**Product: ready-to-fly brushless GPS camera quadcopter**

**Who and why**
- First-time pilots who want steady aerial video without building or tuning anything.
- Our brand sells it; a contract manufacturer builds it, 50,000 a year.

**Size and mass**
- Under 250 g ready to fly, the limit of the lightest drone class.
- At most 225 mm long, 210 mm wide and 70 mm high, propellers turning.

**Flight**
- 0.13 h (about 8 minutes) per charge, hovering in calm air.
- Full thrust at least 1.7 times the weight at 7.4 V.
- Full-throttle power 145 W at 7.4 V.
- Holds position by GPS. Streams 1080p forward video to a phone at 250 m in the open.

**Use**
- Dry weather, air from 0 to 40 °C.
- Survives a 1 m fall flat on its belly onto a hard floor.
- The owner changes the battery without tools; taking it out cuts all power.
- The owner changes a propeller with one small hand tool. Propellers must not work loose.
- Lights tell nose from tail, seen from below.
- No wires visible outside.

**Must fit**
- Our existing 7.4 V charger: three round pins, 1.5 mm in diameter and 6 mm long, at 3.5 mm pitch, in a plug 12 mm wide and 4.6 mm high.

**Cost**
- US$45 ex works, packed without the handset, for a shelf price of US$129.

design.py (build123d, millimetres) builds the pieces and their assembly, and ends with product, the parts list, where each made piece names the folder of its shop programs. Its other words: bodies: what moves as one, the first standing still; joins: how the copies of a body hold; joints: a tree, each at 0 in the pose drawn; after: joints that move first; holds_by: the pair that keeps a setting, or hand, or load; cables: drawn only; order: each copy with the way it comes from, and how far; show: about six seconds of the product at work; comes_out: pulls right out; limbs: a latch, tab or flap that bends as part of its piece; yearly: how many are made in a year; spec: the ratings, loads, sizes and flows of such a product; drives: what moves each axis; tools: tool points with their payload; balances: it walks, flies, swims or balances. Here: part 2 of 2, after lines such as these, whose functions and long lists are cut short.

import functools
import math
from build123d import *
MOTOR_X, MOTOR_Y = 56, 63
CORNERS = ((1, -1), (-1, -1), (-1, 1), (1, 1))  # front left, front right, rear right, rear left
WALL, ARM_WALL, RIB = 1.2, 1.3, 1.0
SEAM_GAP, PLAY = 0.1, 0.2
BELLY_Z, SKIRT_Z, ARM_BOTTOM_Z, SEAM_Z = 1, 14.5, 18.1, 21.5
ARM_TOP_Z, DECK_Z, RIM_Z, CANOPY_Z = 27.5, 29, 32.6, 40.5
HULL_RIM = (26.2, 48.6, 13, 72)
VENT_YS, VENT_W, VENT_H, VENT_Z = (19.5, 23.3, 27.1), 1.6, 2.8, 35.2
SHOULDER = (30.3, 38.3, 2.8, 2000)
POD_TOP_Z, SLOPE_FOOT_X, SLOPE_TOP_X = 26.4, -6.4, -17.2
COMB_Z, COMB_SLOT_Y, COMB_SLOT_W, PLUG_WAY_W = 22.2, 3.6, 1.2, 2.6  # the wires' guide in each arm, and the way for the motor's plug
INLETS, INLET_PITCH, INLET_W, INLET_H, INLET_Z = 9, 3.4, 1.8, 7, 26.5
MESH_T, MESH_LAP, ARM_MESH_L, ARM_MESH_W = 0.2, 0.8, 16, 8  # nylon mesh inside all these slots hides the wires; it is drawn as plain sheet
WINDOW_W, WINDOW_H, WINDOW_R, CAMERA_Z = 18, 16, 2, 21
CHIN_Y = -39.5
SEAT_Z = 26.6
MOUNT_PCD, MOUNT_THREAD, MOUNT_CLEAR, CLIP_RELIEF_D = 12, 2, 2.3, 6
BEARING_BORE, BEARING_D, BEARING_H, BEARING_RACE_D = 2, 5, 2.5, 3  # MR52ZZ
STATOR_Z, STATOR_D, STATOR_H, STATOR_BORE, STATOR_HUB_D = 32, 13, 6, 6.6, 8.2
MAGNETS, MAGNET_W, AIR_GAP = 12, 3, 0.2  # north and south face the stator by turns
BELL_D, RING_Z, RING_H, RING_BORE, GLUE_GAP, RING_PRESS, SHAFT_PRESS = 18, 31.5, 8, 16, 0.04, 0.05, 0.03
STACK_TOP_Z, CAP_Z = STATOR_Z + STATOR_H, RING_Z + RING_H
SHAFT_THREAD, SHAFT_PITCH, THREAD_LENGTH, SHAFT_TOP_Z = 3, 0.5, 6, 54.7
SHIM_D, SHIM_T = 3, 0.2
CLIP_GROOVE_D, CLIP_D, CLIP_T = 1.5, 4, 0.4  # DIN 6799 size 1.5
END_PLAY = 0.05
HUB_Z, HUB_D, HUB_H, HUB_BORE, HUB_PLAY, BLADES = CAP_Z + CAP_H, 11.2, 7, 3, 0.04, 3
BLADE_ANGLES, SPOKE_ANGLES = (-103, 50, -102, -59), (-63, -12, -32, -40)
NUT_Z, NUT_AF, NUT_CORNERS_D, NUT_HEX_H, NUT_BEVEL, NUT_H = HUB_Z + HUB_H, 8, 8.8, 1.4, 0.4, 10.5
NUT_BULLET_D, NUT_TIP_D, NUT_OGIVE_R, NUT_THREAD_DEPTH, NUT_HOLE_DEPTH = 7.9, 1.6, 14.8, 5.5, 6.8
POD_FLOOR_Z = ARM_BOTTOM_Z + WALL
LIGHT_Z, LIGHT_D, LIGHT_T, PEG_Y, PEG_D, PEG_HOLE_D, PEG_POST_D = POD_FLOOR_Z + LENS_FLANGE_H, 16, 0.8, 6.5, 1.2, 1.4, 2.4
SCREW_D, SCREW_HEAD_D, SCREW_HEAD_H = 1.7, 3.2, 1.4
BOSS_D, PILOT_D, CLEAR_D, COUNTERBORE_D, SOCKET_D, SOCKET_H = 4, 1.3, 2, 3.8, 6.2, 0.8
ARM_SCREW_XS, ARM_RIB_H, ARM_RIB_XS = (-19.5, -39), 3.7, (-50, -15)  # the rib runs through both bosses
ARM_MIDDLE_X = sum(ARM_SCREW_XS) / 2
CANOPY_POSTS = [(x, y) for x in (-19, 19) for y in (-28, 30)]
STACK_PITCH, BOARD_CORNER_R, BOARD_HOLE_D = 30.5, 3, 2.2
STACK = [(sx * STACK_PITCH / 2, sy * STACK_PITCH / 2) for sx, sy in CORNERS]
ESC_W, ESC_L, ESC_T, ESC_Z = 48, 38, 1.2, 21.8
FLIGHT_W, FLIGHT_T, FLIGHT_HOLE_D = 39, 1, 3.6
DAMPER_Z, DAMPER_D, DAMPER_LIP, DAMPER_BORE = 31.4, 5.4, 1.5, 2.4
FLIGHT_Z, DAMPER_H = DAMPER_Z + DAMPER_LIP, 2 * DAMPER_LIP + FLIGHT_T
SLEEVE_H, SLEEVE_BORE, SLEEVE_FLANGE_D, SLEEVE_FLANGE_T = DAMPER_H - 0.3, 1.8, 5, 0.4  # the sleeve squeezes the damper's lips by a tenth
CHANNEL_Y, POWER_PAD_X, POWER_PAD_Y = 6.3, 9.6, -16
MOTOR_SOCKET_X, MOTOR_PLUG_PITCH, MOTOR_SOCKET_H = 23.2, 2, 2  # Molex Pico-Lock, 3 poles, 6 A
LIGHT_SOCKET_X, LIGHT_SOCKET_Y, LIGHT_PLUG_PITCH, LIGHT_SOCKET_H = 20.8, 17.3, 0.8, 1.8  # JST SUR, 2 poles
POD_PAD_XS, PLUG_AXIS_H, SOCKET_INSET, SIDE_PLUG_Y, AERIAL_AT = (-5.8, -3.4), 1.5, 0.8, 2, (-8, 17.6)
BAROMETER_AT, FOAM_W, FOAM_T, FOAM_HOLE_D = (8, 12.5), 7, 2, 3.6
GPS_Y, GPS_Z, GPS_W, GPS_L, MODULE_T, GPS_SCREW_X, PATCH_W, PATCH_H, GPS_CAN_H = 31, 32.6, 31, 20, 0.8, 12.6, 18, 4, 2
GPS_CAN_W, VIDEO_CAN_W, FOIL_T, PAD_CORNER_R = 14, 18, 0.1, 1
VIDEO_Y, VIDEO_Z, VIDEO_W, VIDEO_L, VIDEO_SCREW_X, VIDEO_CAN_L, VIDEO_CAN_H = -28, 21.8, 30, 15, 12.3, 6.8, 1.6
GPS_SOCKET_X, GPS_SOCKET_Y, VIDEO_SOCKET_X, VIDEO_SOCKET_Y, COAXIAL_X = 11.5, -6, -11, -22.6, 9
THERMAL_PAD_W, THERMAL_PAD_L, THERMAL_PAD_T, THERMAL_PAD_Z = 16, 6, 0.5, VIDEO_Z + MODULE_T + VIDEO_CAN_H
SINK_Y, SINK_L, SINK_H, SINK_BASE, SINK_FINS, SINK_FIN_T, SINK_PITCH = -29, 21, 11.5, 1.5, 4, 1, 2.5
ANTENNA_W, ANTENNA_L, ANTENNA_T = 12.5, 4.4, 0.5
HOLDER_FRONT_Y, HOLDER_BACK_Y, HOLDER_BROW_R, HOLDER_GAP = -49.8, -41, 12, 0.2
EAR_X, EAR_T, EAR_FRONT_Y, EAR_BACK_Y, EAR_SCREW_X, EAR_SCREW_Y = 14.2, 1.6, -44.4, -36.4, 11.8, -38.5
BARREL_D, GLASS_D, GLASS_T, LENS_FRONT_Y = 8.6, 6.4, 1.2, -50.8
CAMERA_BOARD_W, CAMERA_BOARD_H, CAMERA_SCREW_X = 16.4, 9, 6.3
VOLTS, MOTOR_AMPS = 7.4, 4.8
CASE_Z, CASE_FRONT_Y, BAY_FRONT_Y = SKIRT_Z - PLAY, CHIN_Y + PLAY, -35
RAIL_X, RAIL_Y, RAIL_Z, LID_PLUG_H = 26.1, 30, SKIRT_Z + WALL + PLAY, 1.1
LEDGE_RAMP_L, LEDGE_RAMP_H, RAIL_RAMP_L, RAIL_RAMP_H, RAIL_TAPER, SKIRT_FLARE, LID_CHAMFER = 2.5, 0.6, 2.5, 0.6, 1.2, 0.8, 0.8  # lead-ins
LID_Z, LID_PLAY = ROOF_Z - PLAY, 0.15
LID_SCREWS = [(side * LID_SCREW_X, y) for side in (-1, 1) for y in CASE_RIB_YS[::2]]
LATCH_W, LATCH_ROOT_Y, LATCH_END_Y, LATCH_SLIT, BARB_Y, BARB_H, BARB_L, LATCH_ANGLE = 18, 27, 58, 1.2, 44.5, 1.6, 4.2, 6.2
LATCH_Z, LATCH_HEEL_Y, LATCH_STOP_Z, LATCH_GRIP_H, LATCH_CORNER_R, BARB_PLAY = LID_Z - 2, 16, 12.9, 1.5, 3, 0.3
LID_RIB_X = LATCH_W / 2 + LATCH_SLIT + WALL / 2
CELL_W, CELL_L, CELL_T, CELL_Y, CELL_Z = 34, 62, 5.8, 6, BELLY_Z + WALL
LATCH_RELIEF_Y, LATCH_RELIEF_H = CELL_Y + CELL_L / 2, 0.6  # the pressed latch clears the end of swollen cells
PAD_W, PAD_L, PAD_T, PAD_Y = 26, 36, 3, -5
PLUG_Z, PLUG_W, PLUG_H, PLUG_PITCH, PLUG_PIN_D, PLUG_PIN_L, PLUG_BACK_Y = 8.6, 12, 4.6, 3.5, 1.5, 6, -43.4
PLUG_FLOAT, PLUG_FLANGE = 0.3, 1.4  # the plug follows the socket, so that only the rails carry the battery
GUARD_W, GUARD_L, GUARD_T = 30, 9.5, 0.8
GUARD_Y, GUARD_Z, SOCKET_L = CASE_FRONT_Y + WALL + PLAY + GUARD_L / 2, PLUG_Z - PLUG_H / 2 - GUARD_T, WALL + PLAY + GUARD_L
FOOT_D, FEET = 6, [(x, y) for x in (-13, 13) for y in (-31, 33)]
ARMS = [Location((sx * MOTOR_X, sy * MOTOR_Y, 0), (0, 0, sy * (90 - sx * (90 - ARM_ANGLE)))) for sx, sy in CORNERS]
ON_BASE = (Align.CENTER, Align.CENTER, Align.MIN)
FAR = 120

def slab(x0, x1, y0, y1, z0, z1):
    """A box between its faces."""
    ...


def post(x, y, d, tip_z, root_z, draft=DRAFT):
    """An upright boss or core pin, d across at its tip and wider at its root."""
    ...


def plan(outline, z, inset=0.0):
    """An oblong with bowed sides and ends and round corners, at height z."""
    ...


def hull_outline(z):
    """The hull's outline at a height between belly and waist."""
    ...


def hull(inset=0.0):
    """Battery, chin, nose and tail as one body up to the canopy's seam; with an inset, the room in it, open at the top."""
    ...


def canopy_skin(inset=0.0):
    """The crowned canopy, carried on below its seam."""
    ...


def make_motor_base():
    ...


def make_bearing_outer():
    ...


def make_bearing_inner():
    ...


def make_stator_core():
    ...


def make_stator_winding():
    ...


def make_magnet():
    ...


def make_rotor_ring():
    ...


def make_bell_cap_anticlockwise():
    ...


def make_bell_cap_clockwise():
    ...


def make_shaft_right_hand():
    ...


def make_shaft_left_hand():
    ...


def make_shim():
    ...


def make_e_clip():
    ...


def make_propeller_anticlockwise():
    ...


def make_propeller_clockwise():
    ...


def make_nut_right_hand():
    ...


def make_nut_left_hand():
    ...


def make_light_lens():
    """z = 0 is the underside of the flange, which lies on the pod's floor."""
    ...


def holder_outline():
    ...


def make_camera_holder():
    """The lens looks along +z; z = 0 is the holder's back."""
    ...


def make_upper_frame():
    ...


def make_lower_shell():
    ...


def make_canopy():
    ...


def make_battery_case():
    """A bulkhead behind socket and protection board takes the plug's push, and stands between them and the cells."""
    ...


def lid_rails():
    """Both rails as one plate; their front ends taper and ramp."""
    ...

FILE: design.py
def lid_latch():
    """The latch's spring is thicker than the lid; its end is a finger's pad with a ridge to draw the battery by."""
    grip_z = LID_Z + LATCH_GRIP_H
    with BuildPart() as part:
        with BuildSketch(Plane.YZ):
            Polygon((LATCH_ROOT_Y - 1, LATCH_Z), (LATCH_END_Y, LATCH_Z), (LATCH_END_Y, grip_z), (LATCH_END_Y - WALL, grip_z),
                    (LATCH_END_Y - 2 * WALL, LID_Z), (LATCH_ROOT_Y - 1, LID_Z), align=None)
            Polygon((LATCH_ROOT_Y + 1, LATCH_Z), (BARB_Y - BARB_L, LATCH_Z), (LATCH_RELIEF_Y, LATCH_Z + LATCH_RELIEF_H), align=None, mode=Mode.SUBTRACT)
        extrude(amount=LATCH_W / 2, both=True)
        with BuildSketch():
            RectangleRounded(LATCH_W, 2 * LATCH_END_Y, LATCH_CORNER_R)
        extrude(amount=SEAM_Z, mode=Mode.INTERSECT)
        with BuildSketch(Plane.YZ):
            Polygon((BARB_Y - BARB_L, LID_Z), (BARB_Y, LID_Z), (BARB_Y, LID_Z + BARB_H), (BARB_Y - 0.6, LID_Z + BARB_H), align=None)
        extrude(amount=LATCH_W / 2 - 1, both=True)
    return part.part


def make_battery_lid():
    """It is screwed to the case, and carries the rails and the latch; ribs stiffen it round the latch's root."""
    plug_z, outline = CASE_Z - LID_PLUG_H, hull_outline(CASE_Z - LID_PLUG_H)
    front_y, half, rim_y = BAY_FRONT_Y + PLAY, LATCH_W / 2, CASE_FRONT_Y + WALL + LID_PLAY
    with BuildPart() as room:
        with BuildSketch(Plane.XY.offset(plug_z)):
            add(plan(outline, 0, 2 * WALL + LID_PLAY))
            with Locations((0, front_y + WALL)):
                Rectangle(FAR, FAR, align=(Align.CENTER, Align.MIN), mode=Mode.INTERSECT)
        extrude(amount=RAIL_Z - plug_z)
        add([slab(-FAR, FAR, y - 1.5, y, LATCH_Z, LID_Z) for y in (LATCH_HEEL_Y, LATCH_ROOT_Y)], mode=Mode.SUBTRACT)
        add([slab(k * LID_RIB_X - WALL / 2, k * LID_RIB_X + WALL / 2, LATCH_HEEL_Y, FAR, LATCH_Z, LID_Z) for k in (-1, 1)], mode=Mode.SUBTRACT)
        add(slab(-LID_RIB_X, LID_RIB_X, LATCH_HEEL_Y, LATCH_ROOT_Y, LATCH_Z, LID_Z), mode=Mode.SUBTRACT)
        for x, y in LID_SCREWS:
            add([post(x, y, SOCKET_D, CASE_Z, LID_Z, 0), slab(x, 2 * x, y - SOCKET_D / 2, y + SOCKET_D / 2, CASE_Z, LID_Z)], mode=Mode.SUBTRACT)
    with BuildPart() as part:
        extrude(plan(outline, plug_z, WALL + LID_PLAY), LID_Z - plug_z)
        add([slab(-FAR, FAR, -FAR, rim_y, 0, FAR), slab(-FAR, FAR, -FAR, front_y, CASE_Z, FAR)], mode=Mode.SUBTRACT)
        chamfer(part.edges().group_by(Axis.Z)[-1].sort_by(Axis.Y)[0], LID_CHAMFER)
        add(lid_rails())
        add(room.part, mode=Mode.SUBTRACT)
        add(slab(LID_PLAY - PLUG_W / 2, PLUG_W / 2 - LID_PLAY, CASE_FRONT_Y + LID_PLAY, rim_y + 0.2, PLUG_Z + PLUG_H / 2 + SEAM_GAP, CASE_Z))  # the tongue over the socket
        add(slab(-half - LATCH_SLIT, half + LATCH_SLIT, LATCH_ROOT_Y, FAR, 0, FAR), mode=Mode.SUBTRACT)
        add(lid_latch())
        fillet([edge for edge in part.edges().filter_by(Axis.Z) if abs(edge.center().Y - LATCH_ROOT_Y) < 0.01 and half - 0.1 < abs(edge.center().X) < half + LATCH_SLIT + 0.1], 0.5)
        for x, y in LID_SCREWS:
            add([post(x, y, CLEAR_D, CASE_Z, LID_Z, 0), post(x, y, COUNTERBORE_D, CASE_Z + WALL, LID_Z)], mode=Mode.SUBTRACT)
    return part.part


def board(width, length, thickness, hole_d, holes, corner_r=BOARD_CORNER_R):
    with BuildPart() as part:
        with BuildSketch():
            RectangleRounded(width, length, corner_r)
            with Locations(holes):
                Circle(hole_d / 2, mode=Mode.SUBTRACT)
        extrude(amount=thickness)
    return part.part


def make_speed_controller_board():
    return board(ESC_W, ESC_L, ESC_T, BOARD_HOLE_D, STACK)


def make_flight_board():
    return board(FLIGHT_W, FLIGHT_W, FLIGHT_T, FLIGHT_HOLE_D, STACK)


def make_light_board():
    with BuildPart() as part:
        with BuildSketch():
            Circle(LIGHT_D / 2)
            with Locations((0, -PEG_Y), (0, PEG_Y)):
                Circle(PEG_HOLE_D / 2, mode=Mode.SUBTRACT)
        extrude(amount=LIGHT_T)
    return part.part


def make_front_light_board():
    return make_light_board()


def make_rear_light_board():
    return make_light_board()


def pad(width, length, thickness):
    with BuildPart() as part:
        with BuildSketch():
            RectangleRounded(width, length, PAD_CORNER_R)
        extrude(amount=thickness)
    return part.part


def make_barometer_foam():
    return pad(FOAM_W, FOAM_W, FOAM_T)


def make_barometer_collar():
    return board(FOAM_W, FOAM_W, FOAM_T, FOAM_HOLE_D, [(0, 0)], PAD_CORNER_R)


def sink_outline():
    """The corners of the heat sink's profile, across and up."""
    half = ((SINK_FINS - 1) * SINK_PITCH + SINK_FIN_T) / 2
    fins = [(half - k * SINK_PITCH - back, z) for k in range(SINK_FINS) for back, z in ((0, SINK_BASE), (0, SINK_H), (SINK_FIN_T, SINK_H), (SINK_FIN_T, SINK_BASE))]
    return [(-half, 0), (half, 0), *fins[1:-1]]


def make_heat_sink():
    with BuildPart() as part:
        with BuildSketch(Plane.YZ):
            Polygon(*sink_outline(), align=None)
        extrude(amount=SINK_L / 2, both=True)
    return part.part


def make_thermal_pad():
    return pad(THERMAL_PAD_W, THERMAL_PAD_L, THERMAL_PAD_T)


def make_cell_pad():
    return pad(PAD_W, PAD_L, PAD_T)


def make_shield_foil():
    return pad(PATCH_W, GPS_L, FOIL_T)


def make_damper():
    with BuildPart() as part:
        with Locations((0, 0, 0), (0, 0, DAMPER_LIP + FLIGHT_T)):
            Cylinder(DAMPER_D / 2, DAMPER_LIP, align=ON_BASE)
        fillet(part.edges().filter_by(GeomType.CIRCLE), 0.3)
        Cylinder(FLIGHT_HOLE_D / 2, DAMPER_H, align=ON_BASE)
        Cylinder(DAMPER_BORE / 2, DAMPER_H, align=ON_BASE, mode=Mode.SUBTRACT)
    return part.part


def make_damper_sleeve():
    with BuildPart() as part:
        Cylinder(DAMPER_BORE / 2, SLEEVE_H, align=ON_BASE)
        with Locations((0, 0, SLEEVE_H)):
            Cylinder(SLEEVE_FLANGE_D / 2, SLEEVE_FLANGE_T, align=ON_BASE)
        Hole(SLEEVE_BORE / 2)
    return part.part


def make_gps_board():
    with BuildPart() as part:
        add(board(GPS_W, GPS_L, MODULE_T, CLEAR_D, [(-GPS_SCREW_X, 0), (GPS_SCREW_X, 0)], 2))
        add(slab(-GPS_CAN_W / 2, GPS_CAN_W / 2, -GPS_CAN_W / 2, GPS_CAN_W / 2, -GPS_CAN_H, 0))
        add(slab(GPS_SOCKET_X - 4, GPS_SOCKET_X, GPS_SOCKET_Y - 3.7, GPS_SOCKET_Y + 3.7, -GPS_CAN_H, 0))  # socket for supply and data
    return part.part


def make_gps_patch():
    with BuildPart() as part:
        Box(PATCH_W, PATCH_W, PATCH_H - 0.2, align=ON_BASE)
        chamfer(part.edges().filter_by(Axis.Z), 1.2)
        Box(PATCH_W - 4, PATCH_W - 4, PATCH_H - 0.1, align=ON_BASE)
        with Locations((0, -1.5, 0)):
            Cylinder(1, PATCH_H, align=ON_BASE)
    return part.part


def make_video_board():
    socket_y = VIDEO_SOCKET_Y - VIDEO_Y
    with BuildPart() as part:
        add(board(VIDEO_W, VIDEO_L, MODULE_T, CLEAR_D, [(-VIDEO_SCREW_X, 0), (VIDEO_SCREW_X, 0)], 1))
        add(slab(-5, 5, -VIDEO_L / 2, 3 - VIDEO_L / 2, MODULE_T, MODULE_T + 1))  # ribbon socket
        add(slab(VIDEO_SOCKET_X - 3, VIDEO_SOCKET_X + 3, socket_y - 1.5, socket_y + 1.5, MODULE_T, MODULE_T + 2))  # socket for supply and data
        add(post(COAXIAL_X, socket_y, 2, MODULE_T + 1.2, MODULE_T, 0))  # U.FL socket for the antenna
    return part.part


def make_video_shield():
    """The can over encoder and radio."""
    with BuildPart() as part:
        Box(VIDEO_CAN_W, VIDEO_CAN_L, VIDEO_CAN_H, align=ON_BASE)
        fillet(part.edges().filter_by(Axis.Z), 0.6)
    return part.part


def make_antenna():
    return pad(ANTENNA_W, ANTENNA_L, ANTENNA_T)


def make_arm_mesh():
    """It lies on an arm's floor, between the sockets for the bosses."""
    return board(ARM_MESH_L, ARM_MESH_W, MESH_T, SOCKET_D + 2 * PLAY, [(x - ARM_MIDDLE_X, 0) for x in ARM_SCREW_XS], 0.5)


def wall_mesh(room, inward, window):
    """A sheet on the inside of a wall; room is the space within the wall, and window the part of it that the sheet covers."""
    with BuildPart() as part:
        add(window)
        add(room, mode=Mode.INTERSECT)
        add(inward * room, mode=Mode.SUBTRACT)
    return part.part


def vent_mesh(side):
    across, up = VENT_W / 2 + MESH_LAP, VENT_H / 2 + MESH_LAP
    window = slab(side * (HULL_RIM[0] - 8), side * (HULL_RIM[0] + 4), VENT_YS[0] - across, VENT_YS[-1] + across, VENT_Z - up, VENT_Z + up)
    return wall_mesh(canopy_skin(WALL), Pos(-side * MESH_T, 0, 0), window)


def make_left_vent_mesh():
    return vent_mesh(1)


def make_right_vent_mesh():
    return vent_mesh(-1)


def make_tail_mesh():
    across, up = (INLETS - 1) * INLET_PITCH / 2 + INLET_W / 2 + MESH_LAP, INLET_H / 2 + MESH_LAP
    return wall_mesh(hull(WALL), Pos(0, -MESH_T, 0), slab(-across, across, SHOULDER[1], 60, INLET_Z - up, INLET_Z + up))


def make_camera_module():
    """Sensor board and lens barrel, in the holder's coordinates."""
    front = HOLDER_BACK_Y - LENS_FRONT_Y
    with BuildPart() as part:
        with Locations((0, 0, -MODULE_T)):
            add(board(CAMERA_BOARD_W, CAMERA_BOARD_H, MODULE_T, CLEAR_D, [(-CAMERA_SCREW_X, 0), (CAMERA_SCREW_X, 0)], 1))
        Cylinder(BARREL_D / 2, front, align=ON_BASE)
        chamfer(part.edges().group_by(Axis.Z)[-1], 0.2)
        with Locations((0, 0, front - GLASS_T - 0.3)):
            Cylinder(GLASS_D / 2, 2, align=ON_BASE, mode=Mode.SUBTRACT)
    return part.part


def make_camera_glass():
    with BuildPart() as part:
        with BuildSketch(Plane.XZ):
            with BuildLine():
                Polyline((0, GLASS_T), (0, 0), (GLASS_D / 2, 0), (GLASS_D / 2, GLASS_T - 0.2), (GLASS_D / 4, GLASS_T - 0.5))
                TangentArc((0, GLASS_T), (GLASS_D / 4, GLASS_T - 0.5), tangent=(1, 0))
            make_face()
        revolve(axis=Axis.Z)
    return part.part


def make_cell():
    with BuildPart() as part:
        Box(CELL_W, CELL_L, CELL_T, align=ON_BASE)
        fillet(part.edges().filter_by(Axis.Y), 1.5)
    return part.part


def make_protection_board():
    with BuildPart() as part:
        Box(GUARD_W, GUARD_L, GUARD_T, align=ON_BASE)
        with Locations((-10.5, -2, GUARD_T), (10.5, -2, GUARD_T)):
            Box(5, 4, 1, align=ON_BASE)
    return part.part


def make_battery_socket():
    """Its mouth is at y = 0, and its poles lie at z = 0; the flange stands behind the case's wall and takes the plug's pull."""
    with BuildPart() as part:
        Box(PLUG_W, SOCKET_L, PLUG_H, align=(Align.CENTER, Align.MIN, Align.CENTER))
        add(slab(-PLUG_W / 2 - PLUG_FLANGE, PLUG_W / 2 + PLUG_FLANGE, WALL + SEAM_GAP, 2 * WALL, -PLUG_H / 2, PLUG_H / 2))
        with BuildSketch(Plane.XZ):
            with Locations([(k * PLUG_PITCH, 0) for k in (-1, 0, 1)]):
                Circle(PLUG_PIN_D / 2 + 0.05)
        extrude(amount=-PLUG_PIN_L - 0.5, mode=Mode.SUBTRACT)
        chamfer(part.edges().filter_by(GeomType.CIRCLE).group_by(Axis.Y)[0], 0.5)
    return part.part


def make_battery_plug():
    """Its face is at y = 0, and its pins lie at z = 0."""
    back, top = PLUG_BACK_Y - CHIN_Y, CAMERA_Z - holder_outline()[1] / 2 - PLUG_FLOAT - PLUG_Z
    with BuildPart() as part:
        add(slab(-PLUG_W / 2, PLUG_W / 2, back, 0, -PLUG_H / 2, PLUG_H / 2))
        add(slab(-PLUG_W / 2 - PLUG_FLANGE, PLUG_W / 2 + PLUG_FLANGE, back, -WALL - SEAM_GAP, -PLUG_H / 2, top))
        with BuildSketch(Plane.XZ):
            with Locations([(k * PLUG_PITCH, 0) for k in (-1, 0, 1)]):
                Circle(PLUG_PIN_D / 2)
        extrude(amount=-PLUG_PIN_L)
        chamfer(part.edges().group_by(Axis.Y)[-1], 0.6)
    return part.part


def screw(d, length, head_d, head_h, tip):
    """A pan head screw with a cross recess; its shank points to -z."""
    with BuildPart() as part:
        with BuildSketch(Plane.XZ):
            Polygon((0, -length), (d / 2 - tip / 2, -length), (d / 2, tip - length), (d / 2, 0), (head_d / 2, 0), (head_d / 2, head_h * 0.55), (head_d / 3.2, head_h), (0, head_h), align=None)
        revolve(axis=Axis.Z)
        with Locations((0, 0, head_h)):
            Box(head_d / 2, head_d / 8, head_h, mode=Mode.SUBTRACT)
            Box(head_d / 8, head_d / 2, head_h, mode=Mode.SUBTRACT)
    return part.part


def make_tapping_screw(length):
    return screw(SCREW_D, length, SCREW_HEAD_D, SCREW_HEAD_H, 1.3)


def make_motor_screw():
    return screw(MOUNT_THREAD, 5, 4, 1.6, 0.4)


def make_belly_pad():
    with BuildPart() as part:
        Cone(FOOT_D / 2 - 0.5, FOOT_D / 2, BELLY_Z, align=(Align.CENTER, Align.CENTER, Align.MAX))
    return part.part


AXES = [Pos(sx * MOTOR_X, sy * MOTOR_Y) for sx, sy in CORNERS]
BELLS = [axis * Rot(Z=angle) for axis, angle in zip(AXES, SPOKE_ANGLES)]
ROTORS = [axis * Rot(Z=angle) for axis, angle in zip(AXES, BLADE_ANGLES)]
CAMERA = Pos(0, HOLDER_BACK_Y, CAMERA_Z) * Rot(X=90)
FLIP = Rot(X=180)
BEARING_ZS = (SEAT_Z, STACK_TOP_Z - BEARING_H)
CLIP_Z = SEAT_Z - SHIM_T - END_PLAY - CLIP_T

if __name__ == "__main__":
    motor_base, bearing_outer, bearing_inner = make_motor_base(), make_bearing_outer(), make_bearing_inner()
    stator_core, stator_winding, magnet = make_stator_core(), make_stator_winding(), make_magnet()
    rotor_ring, shim, e_clip = make_rotor_ring(), make_shim(), make_e_clip()
    clockwise_cap, anticlockwise_cap = make_bell_cap_clockwise(), make_bell_cap_anticlockwise()
    left_shaft, right_shaft = make_shaft_left_hand(), make_shaft_right_hand()
    left_nut, right_nut = make_nut_left_hand(), make_nut_right_hand()
    clockwise, anticlockwise = make_propeller_clockwise(), make_propeller_anticlockwise()
    light_lens, front_light, rear_light = make_light_lens(), make_front_light_board(), make_rear_light_board()
    damper, cell, belly_pad, motor_screw = make_damper(), make_cell(), make_belly_pad(), make_motor_screw()
    short_screw, long_screw, sleeve = make_tapping_screw(5), make_tapping_screw(8), make_damper_sleeve()
    arm_mesh = make_arm_mesh()
    assembly = Compound(children=[
        make_upper_frame(),  # Upper frame-1
        make_lower_shell(),  # Lower shell-1
        make_canopy(),  # Canopy-1
        CAMERA * make_camera_holder(),  # Camera holder-1
        *[Pos(side * EAR_SCREW_X, EAR_SCREW_Y, CAMERA_Z + EAR_T / 2) * short_screw for side in (-1, 1)],  # Camera screw
        CAMERA * make_camera_module(),  # Camera module-1
        CAMERA * Pos(Z=HOLDER_BACK_Y - LENS_FRONT_Y - GLASS_T - 0.3) * make_camera_glass(),  # Camera glass-1
        *[CAMERA * Pos(side * CAMERA_SCREW_X, 0, -MODULE_T) * FLIP * short_screw for side in (-1, 1)],  # Module screw
        *[arm * Pos(Z=SEAT_Z) * motor_base for arm in ARMS],  # Motor base
        *[arm * Pos(Z=z) * bearing_outer for arm in ARMS for z in BEARING_ZS],  # Bearing outer ring
        *[arm * Pos(Z=z) * bearing_inner for arm in ARMS for z in BEARING_ZS],  # Bearing inner ring
        *[arm * Pos(Z=STATOR_Z) * stator_core for arm in ARMS],  # Stator core
        *[arm * Pos(Z=STATOR_Z) * stator_winding for arm in ARMS],  # Stator winding
        *[bell * Pos(Z=CAP_Z) * clockwise_cap for bell in BELLS[0::2]],  # Clockwise bell cap
        *[bell * Pos(Z=CAP_Z) * anticlockwise_cap for bell in BELLS[1::2]],  # Anticlockwise bell cap
        *[bell * Pos(Z=RING_Z) * rotor_ring for bell in BELLS],  # Rotor ring
        *[bell * Pos(Z=STATOR_Z) * Rot(Z=k * 360 / MAGNETS) * magnet for bell in BELLS for k in range(MAGNETS)],  # Magnet
        *[bell * Pos(Z=STACK_TOP_Z) * left_shaft for bell in BELLS[0::2]],  # Left-hand shaft
        *[bell * Pos(Z=STACK_TOP_Z) * right_shaft for bell in BELLS[1::2]],  # Right-hand shaft
        *[axis * Pos(Z=SEAT_Z - SHIM_T) * shim for axis in AXES],  # Shim washer
        *[axis * Pos(Z=CLIP_Z) * e_clip for axis in AXES],  # E-clip
        *[arm * Rot(Z=45 + 90 * k) * Pos(MOUNT_PCD / 2, 0, POD_TOP_Z - ARM_WALL) * FLIP * motor_screw for arm in ARMS for k in range(4)],  # Motor screw
        *[rotor * Pos(Z=HUB_Z) * clockwise for rotor in ROTORS[0::2]],  # Clockwise propeller
        *[rotor * Pos(Z=HUB_Z) * anticlockwise for rotor in ROTORS[1::2]],  # Anticlockwise propeller
        *[bell * Pos(Z=NUT_Z) * left_nut for bell in BELLS[0::2]],  # Black nut
        *[bell * Pos(Z=NUT_Z) * right_nut for bell in BELLS[1::2]],  # Silver nut
        *[arm * Pos(Z=POD_FLOOR_Z) * light_lens for arm in ARMS],  # Light lens
        *[arm * Pos(Z=LIGHT_Z + LIGHT_T) * FLIP * front_light for arm in ARMS[:2]],  # Front light board
        *[arm * Pos(Z=LIGHT_Z + LIGHT_T) * FLIP * rear_light for arm in ARMS[2:]],  # Rear light board
        *[arm * Pos(x, 0, SEAM_Z - WALL) * FLIP * short_screw for arm in ARMS for x in ARM_SCREW_XS],  # Shell screw
        Pos(Z=ESC_Z) * make_speed_controller_board(),  # Speed controller board-1
        *[Pos(x, y, ESC_Z) * FLIP * short_screw for x, y in STACK],  # Shell screw
        Pos(Z=FLIGHT_Z) * make_flight_board(),  # Flight board-1
        Pos(*BAROMETER_AT, FLIGHT_Z + FLIGHT_T) * make_barometer_collar(),  # Barometer collar-1
        Pos(*BAROMETER_AT, FLIGHT_Z + FLIGHT_T + FOAM_T) * make_barometer_foam(),  # Barometer foam-1
        *[Pos(x, y, DAMPER_Z) * damper for x, y in STACK],  # Damper
        *[Pos(x, y, DAMPER_Z) * sleeve for x, y in STACK],  # Damper sleeve
        *[Pos(x, y, DAMPER_Z + SLEEVE_H + SLEEVE_FLANGE_T) * long_screw for x, y in STACK],  # Damper screw
        Pos(0, VIDEO_Y, VIDEO_Z) * make_video_board(),  # Video board-1
        Pos(0, SINK_Y, VIDEO_Z + MODULE_T) * make_video_shield(),  # Video shield-1
        Pos(0, SINK_Y, THERMAL_PAD_Z) * make_thermal_pad(),  # Thermal pad-1
        Pos(0, SINK_Y, THERMAL_PAD_Z + THERMAL_PAD_T) * make_heat_sink(),  # Heat sink-1
        *[Pos(side * VIDEO_SCREW_X, VIDEO_Y, VIDEO_Z + MODULE_T) * short_screw for side in (-1, 1)],  # Module screw
        *[arm * Pos(ARM_MIDDLE_X, 0, POD_FLOOR_Z) * arm_mesh for arm in ARMS],  # Arm mesh
        make_left_vent_mesh(),  # Left vent mesh-1
        make_right_vent_mesh(),  # Right vent mesh-1
        make_tail_mesh(),  # Tail mesh-1
        ARMS[0] * Pos(ARM_MIDDLE_X, 0, POD_FLOOR_Z + MESH_T) * make_antenna(),  # Antenna-1
        Pos(0, GPS_Y, GPS_Z) * make_gps_board(),  # GPS board-1
        Pos(0, GPS_Y, GPS_Z + MODULE_T) * make_gps_patch(),  # GPS patch-1
        Pos(0, GPS_Y, GPS_Z - GPS_CAN_H - FOIL_T) * make_shield_foil(),  # Shield foil-1
        *[Pos(side * GPS_SCREW_X, GPS_Y, GPS_Z) * FLIP * short_screw for side in (-1, 1)],  # Module screw
        *[Pos(x, y, DECK_Z - WALL) * FLIP * short_screw for x, y in CANOPY_POSTS],  # Shell screw
        Pos(0, CHIN_Y, PLUG_Z) * make_battery_plug(),  # Battery plug-1
        make_battery_case(),  # Battery case-1
        make_battery_lid(),  # Battery lid-1
        *[Pos(x, y, CASE_Z + WALL) * short_screw for x, y in LID_SCREWS],  # Lid screw
        *[Pos(0, CELL_Y, CELL_Z + k * CELL_T) * cell for k in range(2)],  # Cell
        Pos(0, PAD_Y, CELL_Z + 2 * CELL_T) * make_cell_pad(),  # Cell pad-1
        Pos(0, GUARD_Y, GUARD_Z) * make_protection_board(),  # Protection board-1
        Pos(0, CASE_FRONT_Y, PLUG_Z) * make_battery_socket(),  # Battery socket-1
        *[Pos(x, y, BELLY_Z) * belly_pad for x, y in FEET],  # Belly pad
    ])


def copies(name, first, last=None):
    return [f"{name}-{n}" for n in range(first, (last or first) + 1)]


UP, DOWN, FORE, AFT = [0, 0, 1], [0, 0, -1], [0, -1, 0], [0, 1, 0]
PLACES = ("front left", "front right", "rear right", "rear left")


def put(names, way=None, travel=30):
    step = {"put": [names] if isinstance(names, str) else names}
    return {**step, "from": way, "travel": travel} if way else step


def rotor_parts(k):
    """The copies of motor k, by their job."""
    n, pair, clockwise = k + 1, k // 2 + 1, k % 2 == 0
    return {
        "cap": f"{'Clockwise' if clockwise else 'Anticlockwise'} bell cap-{pair}", "ring": f"Rotor ring-{n}", "shim": f"Shim washer-{n}", "clip": f"E-clip-{n}",
        "base": f"Motor base-{n}", "core": f"Stator core-{n}", "winding": f"Stator winding-{n}",
        "shaft": f"{'Left' if clockwise else 'Right'}-hand shaft-{pair}", "nut": f"{'Black' if clockwise else 'Silver'} nut-{pair}",
        "propeller": f"{'Clockwise' if clockwise else 'Anticlockwise'} propeller-{pair}",
        "magnets": copies("Magnet", k * MAGNETS + 1, n * MAGNETS),
        "outer": copies("Bearing outer ring", 2 * n - 1, 2 * n), "inner": copies("Bearing inner ring", 2 * n - 1, 2 * n)}


MOTORS = [rotor_parts(k) for k in range(4)]
LIGHTS = [*copies("Front light board", 1, 2), *copies("Rear light board", 1, 2)]


def motor_joins(m):
    return [
        *[[ring, m["base"], "press"] for ring in m["outer"]], [m["core"], m["base"], "glue"],
        *[[ring, m["shaft"], "press"] for ring in m["inner"]],  # a light push fit, which lets the bell come off; shoulder and clip hold it
        [m["shaft"], m["cap"], "press"], [m["ring"], m["cap"], "press"], *[[magnet, m["ring"], "glue"] for magnet in m["magnets"]],
        [m["clip"], m["shaft"], "snap"]]


def motor_steps(m, place):
    """The finished bell is balanced to G6.3 with a dab of putty, which isn't drawn"""
    bell = [put(m["cap"]), put(m["shaft"], DOWN, 20), put(m["ring"], DOWN, 25), put(m["magnets"], DOWN, 15)]
    motor = [
        put(m["base"]), put([m["outer"][0], m["inner"][0]], DOWN, 5), put([m["outer"][1], m["inner"][1]], UP, 5),
        put([m["core"], m["winding"]], UP, 12), put(f"@{place} bell", UP, 20), put(m["shim"], DOWN, 4), put(m["clip"], [-1, 0, 0], 12)]
    return [{"group": f"{place} bell", "steps": bell}, {"group": f"{place} motor", "steps": motor}, put(f"@{place} motor", UP, 12)]


def cable(d, colour, points, start=None, end=None, body="airframe"):
    """A cable that curves smoothly through points; start and end are its directions where a plug sets them."""
    points = [Vector(point) for point in points]
    chords = [b - a for a, b in zip(points, points[1:])]
    inner = [(a.normalized() * b.length + b.normalized() * a.length).normalized() for a, b in zip(chords, chords[1:])]
    arc = lambda chord, way: chord.normalized() * 2 * chord.normalized().dot(way) - way
    first, last = (arc(chords[k], inner[k]) if inner else chords[k] for k in (0, -1))
    ways = [Vector(start or first), *inner, Vector(end or last)]
    rounded = lambda vector: [round(value, 2) for value in vector]
    return {"d": d, "finish": f"{colour} plastic", "through": [[body, rounded(point), rounded(way.normalized())] for point, way in zip(points, ways)]}


def poles(*colours):
    """The wires of a lead with their number and their place in a plug of 1 mm pitch."""
    return [(k, colour, k - (len(colours) - 1) / 2) for k, colour in enumerate(colours)]

def arm_wires(arm, sx, sy):
    """Three phase wires along one side of the arm's rib, and two light wires along the other; each lead plugs in under the speed controller board."""
    side, wires = -sx * sy, []
    on_arm = lambda x, y, z: (arm * Pos(x, side * y, z)).position
    along = lambda hand, z: [(x, hand * y, z) for x, y in ((-19.5, 3.7), (-24, COMB_SLOT_Y), (ARM_MIDDLE_X, COMB_SLOT_Y), (-34, COMB_SLOT_Y), (-39, 3.7))]
    for k, colour in enumerate(("black", "red", "yellow")):
        y, z, pole_y, plug_z = 1.15 * (1 - k), 23 + 1.15 * k, CHANNEL_Y + (1 - k) * MOTOR_PLUG_PITCH, ESC_Z - MOTOR_SOCKET_H / 2
        way = [(-5, y, 30.6), (-6.6, y, 28), (-9.2, y + 0.2, 25.9 + 0.2 * k), (-12.6, 1.8 - 0.9 * k, 23.8 + 0.75 * k), (-16.3, 3.1 - 0.3 * k, z), *along(1, z), (-49, 3.1, z)]
        landing = [(sx * (MOTOR_SOCKET_X + out), sy * (pole_y + up), plug_z + rise) for out, up, rise in ((4.7, 7.5 + 1.6 * k, 1.2 + 1.2 * k), (4.4, 4.2, 0.4 + 0.5 * k), (2.8, 1.2, 0.1 + 0.1 * k), (0, 0, 0))]
        wires.append(cable(1.1, colour, [*(on_arm(*point) for point in way), *landing], end=(-sx, 0, 0)))
    for k, colour in enumerate(("red", "white")):
        z, pole_x = 23.6 + 0.5 * k, sx * LIGHT_SOCKET_X + sy * (k - 0.5) * LIGHT_PLUG_PITCH
        way = [(POD_PAD_XS[k], 0, LIGHT_Z + LIGHT_T + 0.3), (-10 + 2.5 * k, -0.7 * (1 - k), 21.7 + 0.6 * k), (-16, -3.1, z - 0.2), *along(-1, z), (-47, -3.7, z - 0.8)]
        wires.append(cable(0.4, colour, [*(on_arm(*point) for point in way), (pole_x, sy * LIGHT_SOCKET_Y, ESC_Z - LIGHT_SOCKET_H / 2)], end=(0, -sy, 0)))
    return wires


def body_cables():
    esc_plug_z, flight_plug_z, edge = ESC_Z + ESC_T + PLUG_AXIS_H, FLIGHT_Z + FLIGHT_T + PLUG_AXIS_H, FLIGHT_W / 2 - SOCKET_INSET
    cell_front, guard_top = CELL_Y - CELL_L / 2, GUARD_Z + GUARD_T + 0.9
    battery_leads = [
        cable(1.9, colour, [(side * x, y, z) for x, y, z in (
            (PLUG_W / 2 + PLUG_FLANGE, -42.2, PLUG_Z), (12.9, -42.7, 10.7), (15.5, -42.4, 14.3), (16.5, -39.5, 19), (16.6, -34.3, 20.9), (15.5, -27, 20), (POWER_PAD_X, POWER_PAD_Y, ESC_Z - 1.2))], (side, 0, 0))
        for side, colour in ((1, "red"), (-1, "black"))]
    harness = [
        cable(0.6, colour, [(x, SOCKET_INSET - ESC_L / 2, esc_plug_z), (x, -24, (esc_plug_z + flight_plug_z) / 2), (x, -edge, flight_plug_z)], FORE, AFT)
        for _, colour, x in poles("red", "black", "white", "white", "blue", "white", "white", "yellow")]
    gps_lead = [
        cable(0.6, colour, [(edge, -SIDE_PLUG_Y - at, flight_plug_z), (22 + 0.35 * k, 1.6 - at, 35.2 - 0.45 * k), (21.4 + 0.15 * k, 12, 34.2 - 0.65 * k), (20 + 0.3 * k, 18.5 + 0.6 * k, 33 - 0.55 * k),
                            (16, GPS_Y + GPS_SOCKET_Y + at - 0.3, 31.6 - 0.15 * k), (GPS_SOCKET_X, GPS_Y + GPS_SOCKET_Y + at, GPS_Z - GPS_CAN_H / 2)], (1, 0, 0), (-1, 0, 0))
        for k, colour, at in poles("green", "white", "blue", "yellow", "black", "red")]
    video_lead = [
        cable(0.6, colour, [(-edge, SIDE_PLUG_Y + at, flight_plug_z), (-22 - 0.5 * k, at - 1.6, 35.2 - 0.45 * k), (-21.2 - 0.3 * k, -13, 33 - 0.6 * k), (-19.5 - 0.3 * k, -20.8 - 0.4 * k, 32.3 - 0.55 * k),
                            (VIDEO_SOCKET_X - 1.4 - at, VIDEO_SOCKET_Y, 30.6 - 0.6 * k), (VIDEO_SOCKET_X - at, VIDEO_SOCKET_Y, VIDEO_Z + MODULE_T + 2)], (-1, 0, 0), DOWN)
        for k, colour, at in poles("red", "black", "green", "white")]
    camera_y, socket_y = HOLDER_BACK_Y + MODULE_T + 0.15, VIDEO_Y - VIDEO_L / 2 + 1.5
    loop = [(camera_y, CAMERA_Z + 3.5), (camera_y, 31.5), ((camera_y + socket_y) / 2, 34.5), (socket_y, 31.5), (socket_y, VIDEO_Z + MODULE_T + 1)]
    ribbon = [cable(0.3, "orange", [(x, y, z) for y, z in loop], UP, DOWN) for x in range(-4, 5, 2)]
    cell_leads = [
        cable(1.8, colour, [(x, cell_front, z), (x, cell_front - 5.5, guard_top)], body="battery")
        for colour, x, z in (("black", -13, 7.2), ("white", 9, 7.2), ("white", -9, 9.5), ("red", 13, 9.5))]
    in_arm = [(ARMS[0] * Pos(x, y, POD_FLOOR_Z + rise)).position for x, y, rise in ((ARM_MIDDLE_X - 1, -1, MESH_T + ANTENNA_T + 0.55), (-35, -3.4, 1.05), (-39, -4.1, 1), (-47, -4, 0.9))]
    coaxial = cable(1.1, "black", [*in_arm, (21, -23.3, 21.6), (15.5, VIDEO_SOCKET_Y, 23.3), (COAXIAL_X + 1, VIDEO_SOCKET_Y, VIDEO_Z + MODULE_T + 0.8)], end=(-1, 0, 0))
    aerial = cable(0.6, "white", [(*AERIAL_AT, FLIGHT_Z + FLIGHT_T + 0.4), (-10.5, 19.8, 34.2), (-15, 20.6, 32.8), (-20, 22.5, 30.6), (-23, 28, 29.6), (-22, 35, DECK_Z + 0.3)])
    return [*battery_leads, *harness, *gps_lead, *video_lead, *ribbon, *cell_leads, coaxial, aerial]


def moulded(folder, material, finish):
    return {"folder": folder, "material": material, "finish": finish}


def shaft(folder, hand):
    top = SHAFT_TOP_Z - STACK_TOP_Z
    thread = {"male": True, "d": SHAFT_THREAD, "pitch": SHAFT_PITCH, "left": hand < 0, "from": [0, 0, top], "to": [0, 0, top - THREAD_LENGTH]}
    return {"folder": folder, "material": "stainless steel 420", "finish": "stainless steel", "threads": [thread]}


def nut(folder, hand, finish):
    thread = {"male": False, "d": SHAFT_THREAD, "pitch": SHAFT_PITCH, "left": hand < 0, "from": [0, 0, 0], "to": [0, 0, NUT_THREAD_DEPTH]}
    return {"folder": folder, "material": "aluminium 6061-T4", "finish": finish, "threads": [thread]}


def unit(name, material, finish, grams):
    return {"bought": name, "material": material, "finish": finish, "grams": grams}


BEARING = "ball bearing MR52ZZ 2 x 5 x 2.5"
STATOR = "wound stator 13 x 6 for a brushless motor, 9 slots, 3500 rpm/V, 0.25 ohm, 7.4 V 6 A"
CAMERA_UNIT = "camera module 1080p with lens, 3.3 V 0.3 W"
GPS_UNIT = "GPS and compass module with 18 mm patch antenna, 5 V 0.2 W"
VIDEO_UNIT = "5 GHz WiFi video module, 5 V 1.5 W"
SPIN = 360 * 3

product = {
    "name": "Brushless GPS camera quadcopter",
    "yearly": 50000,
    "pieces": {
        "Upper frame": moulded("upper_frame", "PC-ABS", "#3d3e41 plastic"),
        "Lower shell": moulded("lower_shell", "PC-ABS", "#3d3e41 plastic"),
        "Canopy": moulded("canopy", "ABS", "#26252f plastic"),
        "Camera holder": moulded("camera_holder", "ABS", "#161616 plastic"),
        "Battery case": moulded("battery_case", "ABS", "#1c1c1d plastic"),
        "Battery lid": moulded("battery_lid", "ABS", "#1c1c1d plastic"),
        "Clockwise propeller": moulded("propeller_clockwise", "PC", "clear"),
        "Anticlockwise propeller": moulded("propeller_anticlockwise", "PC", "clear"),
        "Light lens": moulded("light_lens", "PC", "clear"),
        "Motor base": {"folder": "motor_base", "material": "aluminium 6061-T6", "finish": "aluminium"},
        "Clockwise bell cap": {"folder": "bell_cap_clockwise", "material": "aluminium 6061-T6", "finish": "aluminium"},
        "Anticlockwise bell cap": {"folder": "bell_cap_anticlockwise", "material": "aluminium 6061-T6", "finish": "aluminium"},
        "Rotor ring": {"folder": "rotor_ring", "material": "free-cutting steel 11SMnPb30", "finish": "zinc steel"},
        "Left-hand shaft": shaft("shaft_left_hand", -1),
        "Right-hand shaft": shaft("shaft_right_hand", 1),
        "Black nut": nut("nut_left_hand", -1, "black anodised"),
        "Silver nut": nut("nut_right_hand", 1, "aluminium"),
        "Speed controller board": {"folder": "speed_controller_board", "material": "FR4"},
        "Flight board": {"folder": "flight_board", "material": "FR4"},
        "Front light board": {"folder": "front_light_board", "material": "FR4"},
        "Rear light board": {"folder": "rear_light_board", "material": "FR4"},
        "Barometer collar": {"folder": "barometer_collar", "material": "foam", "finish": "black foam"},
        "Barometer foam": {"folder": "barometer_foam", "material": "foam", "finish": "black foam"},
        "Heat sink": {"folder": "heat_sink", "material": "aluminium 6063-T6", "finish": "black anodised"},
        "Cell pad": {"folder": "cell_pad", "material": "foam", "finish": "black foam"},
        "Shield foil": {"folder": "shield_foil", "material": "copper", "finish": "copper"},
        "Bearing outer ring": unit(BEARING, "bearing steel 100Cr6", "steel", 0.14),
        "Bearing inner ring": unit(BEARING, "bearing steel 100Cr6", "steel", 0.06),
        "Stator core": unit(STATOR, "electrical steel M270-35A", "dark grey paint", 2.6),
        "Stator winding": unit(STATOR, "copper", "copper", 1.2),
        "Magnet": unit("NdFeB arc magnet N48SH 6 x 3 x 1.3", "steel", "nickel", 0.18),
        "Shim washer": {"bought": "shim washer 2 x 3 x 0.2", "material": "brass C260", "finish": "brass"},
        "E-clip": {"bought": "DIN6799 1.5"},
        "Motor screw": {"bought": "ISO7045 M2x5"},  # with a locking patch on the thread
        "Module screw": {"bought": "TAPPING 1.7x5"},
        "Shell screw": {"bought": "TAPPING 1.7x5"},
        "Camera screw": {"bought": "TAPPING 1.7x5"},
        "Lid screw": {"bought": "TAPPING 1.7x5"},
        "Damper screw": {"bought": "TAPPING 1.7x8"},
        "Damper": unit("damping grommet 5.4 x 4 for a 3.6 hole", "silicone", "blue rubber", 0.07),
        "Damper sleeve": unit("flanged eyelet 2.4 x 1.8 x 3.7", "brass C260", "brass", 0.12),
        "Belly pad": {"bought": "FOOT 6x1"},
        "Camera module": unit(CAMERA_UNIT, "ABS", "#1d1d1f plastic", 1.6),
        "Camera glass": unit(CAMERA_UNIT, "glass", "#141c3c plastic", 0.1),
        "GPS board": unit(GPS_UNIT, "FR4", "green plastic", 2),
        "GPS patch": unit(GPS_UNIT, "ceramic", "#c9b48c plastic", 5),
        "Video board": unit(VIDEO_UNIT, "FR4", "green plastic", 2.6),
        "Video shield": unit(VIDEO_UNIT, "nickel silver", "nickel", 1.2),
        "Thermal pad": unit("adhesive thermal pad 16 x 6 x 0.5, 3 W/mK", "silicone", "grey rubber", 0.12),
        "Antenna": unit("5 GHz flat antenna with coaxial lead", "FR4", "black plastic", 0.06),
        "Arm mesh": unit("black nylon mesh with 0.2 mm openings, cut for an arm", "PA6", "black plastic", 0.01),
        "Left vent mesh": unit("black nylon mesh with 0.2 mm openings, cut for the canopy's left vents", "PA6", "black plastic", 0.01),
        "Right vent mesh": unit("black nylon mesh with 0.2 mm openings, cut for the canopy's right vents", "PA6", "black plastic", 0.01),
        "Tail mesh": unit("black nylon mesh with 0.2 mm openings, cut for the tail", "PA6", "black plastic", 0.03),
        "Cell": unit("lithium polymer pouch cell 583462, 3.7 V 1000 mAh 30C", "lithium polymer", "aluminium", 23),
        "Protection board": unit("2S protection and balance board 30 A with thermistor", "FR4", "green plastic", 1.2),
        "Battery socket": unit("battery socket, 3 poles at 3.5 mm, 25 A", "PA6", "yellow plastic", 0.9),
        "Battery plug": unit("battery plug, 3 poles at 3.5 mm, 25 A", "PA6", "yellow plastic", 0.9),
    },
    "bodies": {
        "airframe": ["Upper frame-1"],
        **{f"{place} rotor": [m["shaft"], m["cap"], m["ring"], *m["magnets"], *m["inner"], m["shim"], m["clip"], m["propeller"], m["nut"]] for place, m in zip(PLACES, MOTORS)},
        "battery": ["Battery case-1", "Battery lid-1", "Cell-1", "Cell-2", "Cell pad-1", "Protection board-1", "Battery socket-1", *copies("Lid screw", 1, 4), *copies("Belly pad", 1, 4)],
    },
    "joins": [
        *[join for m in MOTORS for join in motor_joins(m)],
        ["Camera glass-1", "Camera module-1", "glue"], ["Barometer collar-1", "Flight board-1", "glue"], ["Barometer foam-1", "Barometer collar-1", "glue"],
        ["Shield foil-1", "GPS board-1", "glue"], ["Antenna-1", "Arm mesh-1", "glue"],
        *[[name, "Lower shell-1", "glue"] for name in copies("Arm mesh", 1, 4)], ["Tail mesh-1", "Upper frame-1", "glue"],
        ["Left vent mesh-1", "Canopy-1", "glue"], ["Right vent mesh-1", "Canopy-1", "glue"],
        ["Thermal pad-1", "Video shield-1", "glue"], ["Heat sink-1", "Thermal pad-1", "glue"],
        *[join for light, lens in zip(LIGHTS, copies("Light lens", 1, 4)) for join in ([light, "Upper frame-1", "glue"], [lens, light, "glue"])],
        ["Cell-1", "Battery case-1", "glue"], ["Cell-2", "Cell-1", "glue"], ["Cell pad-1", "Cell-2", "glue"],
        ["Battery socket-1", "Protection board-1", "solder"], ["Protection board-1", "Battery case-1", "glue"],
        *[[name, "Battery case-1", "glue"] for name in copies("Belly pad", 1, 4)],
    ],
    "joints": [
        *[{"name": place, "type": "hinge", "on": "airframe", "moves": f"{place} rotor", "at": [sx * MOTOR_X, sy * MOTOR_Y, STATOR_Z], "axis": [0, 0, sx * sy]} for place, (sx, sy) in zip(PLACES, CORNERS)],
        {"name": "battery", "type": "slide", "on": "airframe", "moves": "battery", "at": [0, 0, RAIL_Z], "axis": AFT, "range": [0, 90], "comes_out": True,
         "after": {"latch": LATCH_ANGLE}, "holds_by": ["latch", "Lower shell-1"]},
    ],
    "limbs": [{"name": "latch", "of": "Battery lid-1", "box": [[-LATCH_W / 2 - 0.3, LATCH_ROOT_Y + 1, LATCH_Z - 0.3], [LATCH_W / 2 + 0.3, LATCH_END_Y + 1, LID_Z + BARB_H + 0.3]],
               "at": [0, LATCH_ROOT_Y + 1, (LATCH_Z + LID_Z) / 2], "axis": [-1, 0, 0], "range": [0, LATCH_ANGLE]}],
    # The motor gives 2.73 mN m an ampere and loses 0.3 A. It hovers at 13,000 rpm with 6 mN m and 2.5 A; the craft then takes 48 W.
    # Full throttle at 7.4 V is 18,600 rpm, 12 mN m, 4.8 A and 1.06 N, twice the weight in all; a full battery gives 20,000 rpm and 5.6 A.
    "drives": [{"joint": place, "by": [m["core"], m["ring"]], "rated": 0.008, "peak": 0.012, "speed": 20000 * 6} for place, m in zip(PLACES, MOTORS)],
    "tools": [{"on": "Camera module-1", "at": [0, LENS_FRONT_Y, CAMERA_Z], "payload_kg": 0}],
    "balances": True,
    # Supply rails
    #   7.4 V, 6.5 A in the hover and 23 A at most: two cells, protection board, socket and plug, 18 AWG leads to the speed controller board.
    #     A shunt there measures it, and the processors cut their duty at 23 A, so that a throttle punch stays under the plug's 25 A and the pack's 30 A.
    #   3.3 V, 25 mA: regulator on the speed controller board, for its four processors.
    #   7.4 V, 0.4 A: on through the eight-wire harness to the flight board.
    #   5 V, 0.5 A: step-down converter on the flight board, for the video module with its camera, and the GPS module.
    #   3.3 V, 0.1 A: regulator on the flight board, for processor, inertial sensor, barometer and receiver.
    # Loads and inputs
    #   Each motor, 5.6 A at most: its own sensorless bridge on the speed controller board, with gate drivers and a star point for the back EMF;
    #     three 24 AWG wires in the arm and a keyed plug. No brake, no encoder; a channel that finds no back EMF shuts off. The four bridges lose 0.7 W in the hover.
    #   Each pod light, 17 mA: one transistor on the speed controller board for all four, two wires in the arm and a keyed plug.
    #   GPS and compass: six wires to the flight board. Video module: four wires to the flight board, a looped ribbon to the camera, a coaxial lead to its antenna.
    #   Stop: the handset's command drops the run line of all four bridges; pulling the battery cuts everything. The last wire is the aerial, whose end is free.
    "cables": [*[wire for arm, (sx, sy) in zip(ARMS, CORNERS) for wire in arm_wires(arm, sx, sy)], *body_cables()],
    "order": [
        put("Upper frame-1"), put("Tail mesh-1", UP, 15),
        *[step for place, m in zip(PLACES, MOTORS) for step in motor_steps(m, place)],
        put(copies("Motor screw", 1, 16), DOWN, 12),
        # The battery leads are soldered to the board on the bench; their plug hangs through the deck's notch until the shells are closed.
        put("Speed controller board-1", DOWN, 15), put(copies("Shell screw", 9, 12), DOWN, 15),
        put(LIGHTS, DOWN, 12), put(copies("Light lens", 1, 4), DOWN, 15),
        {"group": "lower shell", "steps": [put("Lower shell-1"), put(copies("Arm mesh", 1, 4), UP, 8), put("Antenna-1", UP, 8)]},
        put("@lower shell", DOWN, 25), put(copies("Shell screw", 1, 8), DOWN, 12),
        put("Battery plug-1", UP, 30),
        {"group": "camera", "steps": [put("Camera holder-1"), put(["Camera module-1", "Camera glass-1"], AFT, 14), put(copies("Module screw", 1, 2), AFT, 8)]},
        {"put": ["@camera"], "path": [[0, 4.3, 0], [0, 0, 30]]}, put(copies("Camera screw", 1, 2), UP, 18),
        put(["Video board-1", "Video shield-1"], UP, 15), put(copies("Module screw", 3, 4), UP, 18), put("Thermal pad-1", UP, 12), put("Heat sink-1", UP, 12),
        {"group": "flight board", "steps": [put("Flight board-1"), put(copies("Damper", 1, 4), UP, 6), put(copies("Damper sleeve", 1, 4), UP, 6), put("Barometer collar-1", UP, 6), put("Barometer foam-1", UP, 6)]},
        put("@flight board", UP, 15), put(copies("Damper screw", 1, 4), UP, 12),
        {"group": "canopy", "steps": [put("Canopy-1"), put(["Left vent mesh-1", "Right vent mesh-1"], DOWN, 15), put(["GPS board-1", "GPS patch-1"], DOWN, 15), put(copies("Module screw", 5, 6), DOWN, 10), put("Shield foil-1", DOWN, 6)]},
        put("@canopy", UP, 20), put(copies("Shell screw", 13, 16), DOWN, 35),
        put([m["propeller"] for m in MOTORS], UP, 15), put([m["nut"] for m in MOTORS], UP, 8),
        {"group": "board and socket", "steps": [put("Protection board-1"), put("Battery socket-1", UP, 8)]},
        {"group": "battery", "steps": [
            put("Battery case-1"), put("@board and socket", UP, 15), put("Cell-1", UP, 15), put("Cell-2", UP, 10), put("Cell pad-1", UP, 5),
            put("Battery lid-1", UP, 8), put(copies("Lid screw", 1, 4), UP, 8), put(copies("Belly pad", 1, 4), DOWN, 4)]},
        put("@battery", AFT, 95),
    ],
    "show": [
        {"light": True, "seconds": 0.5},
        {"move": {place: SPIN for place in PLACES}, "seconds": 2},
        {"move": {place: 4 * SPIN for place in PLACES}, "seconds": 3.5, "steady": True},
    ],
    "spec": {"grams": 195, "volts": VOLTS, "watts": 145, "run_hours": 0.13},
}
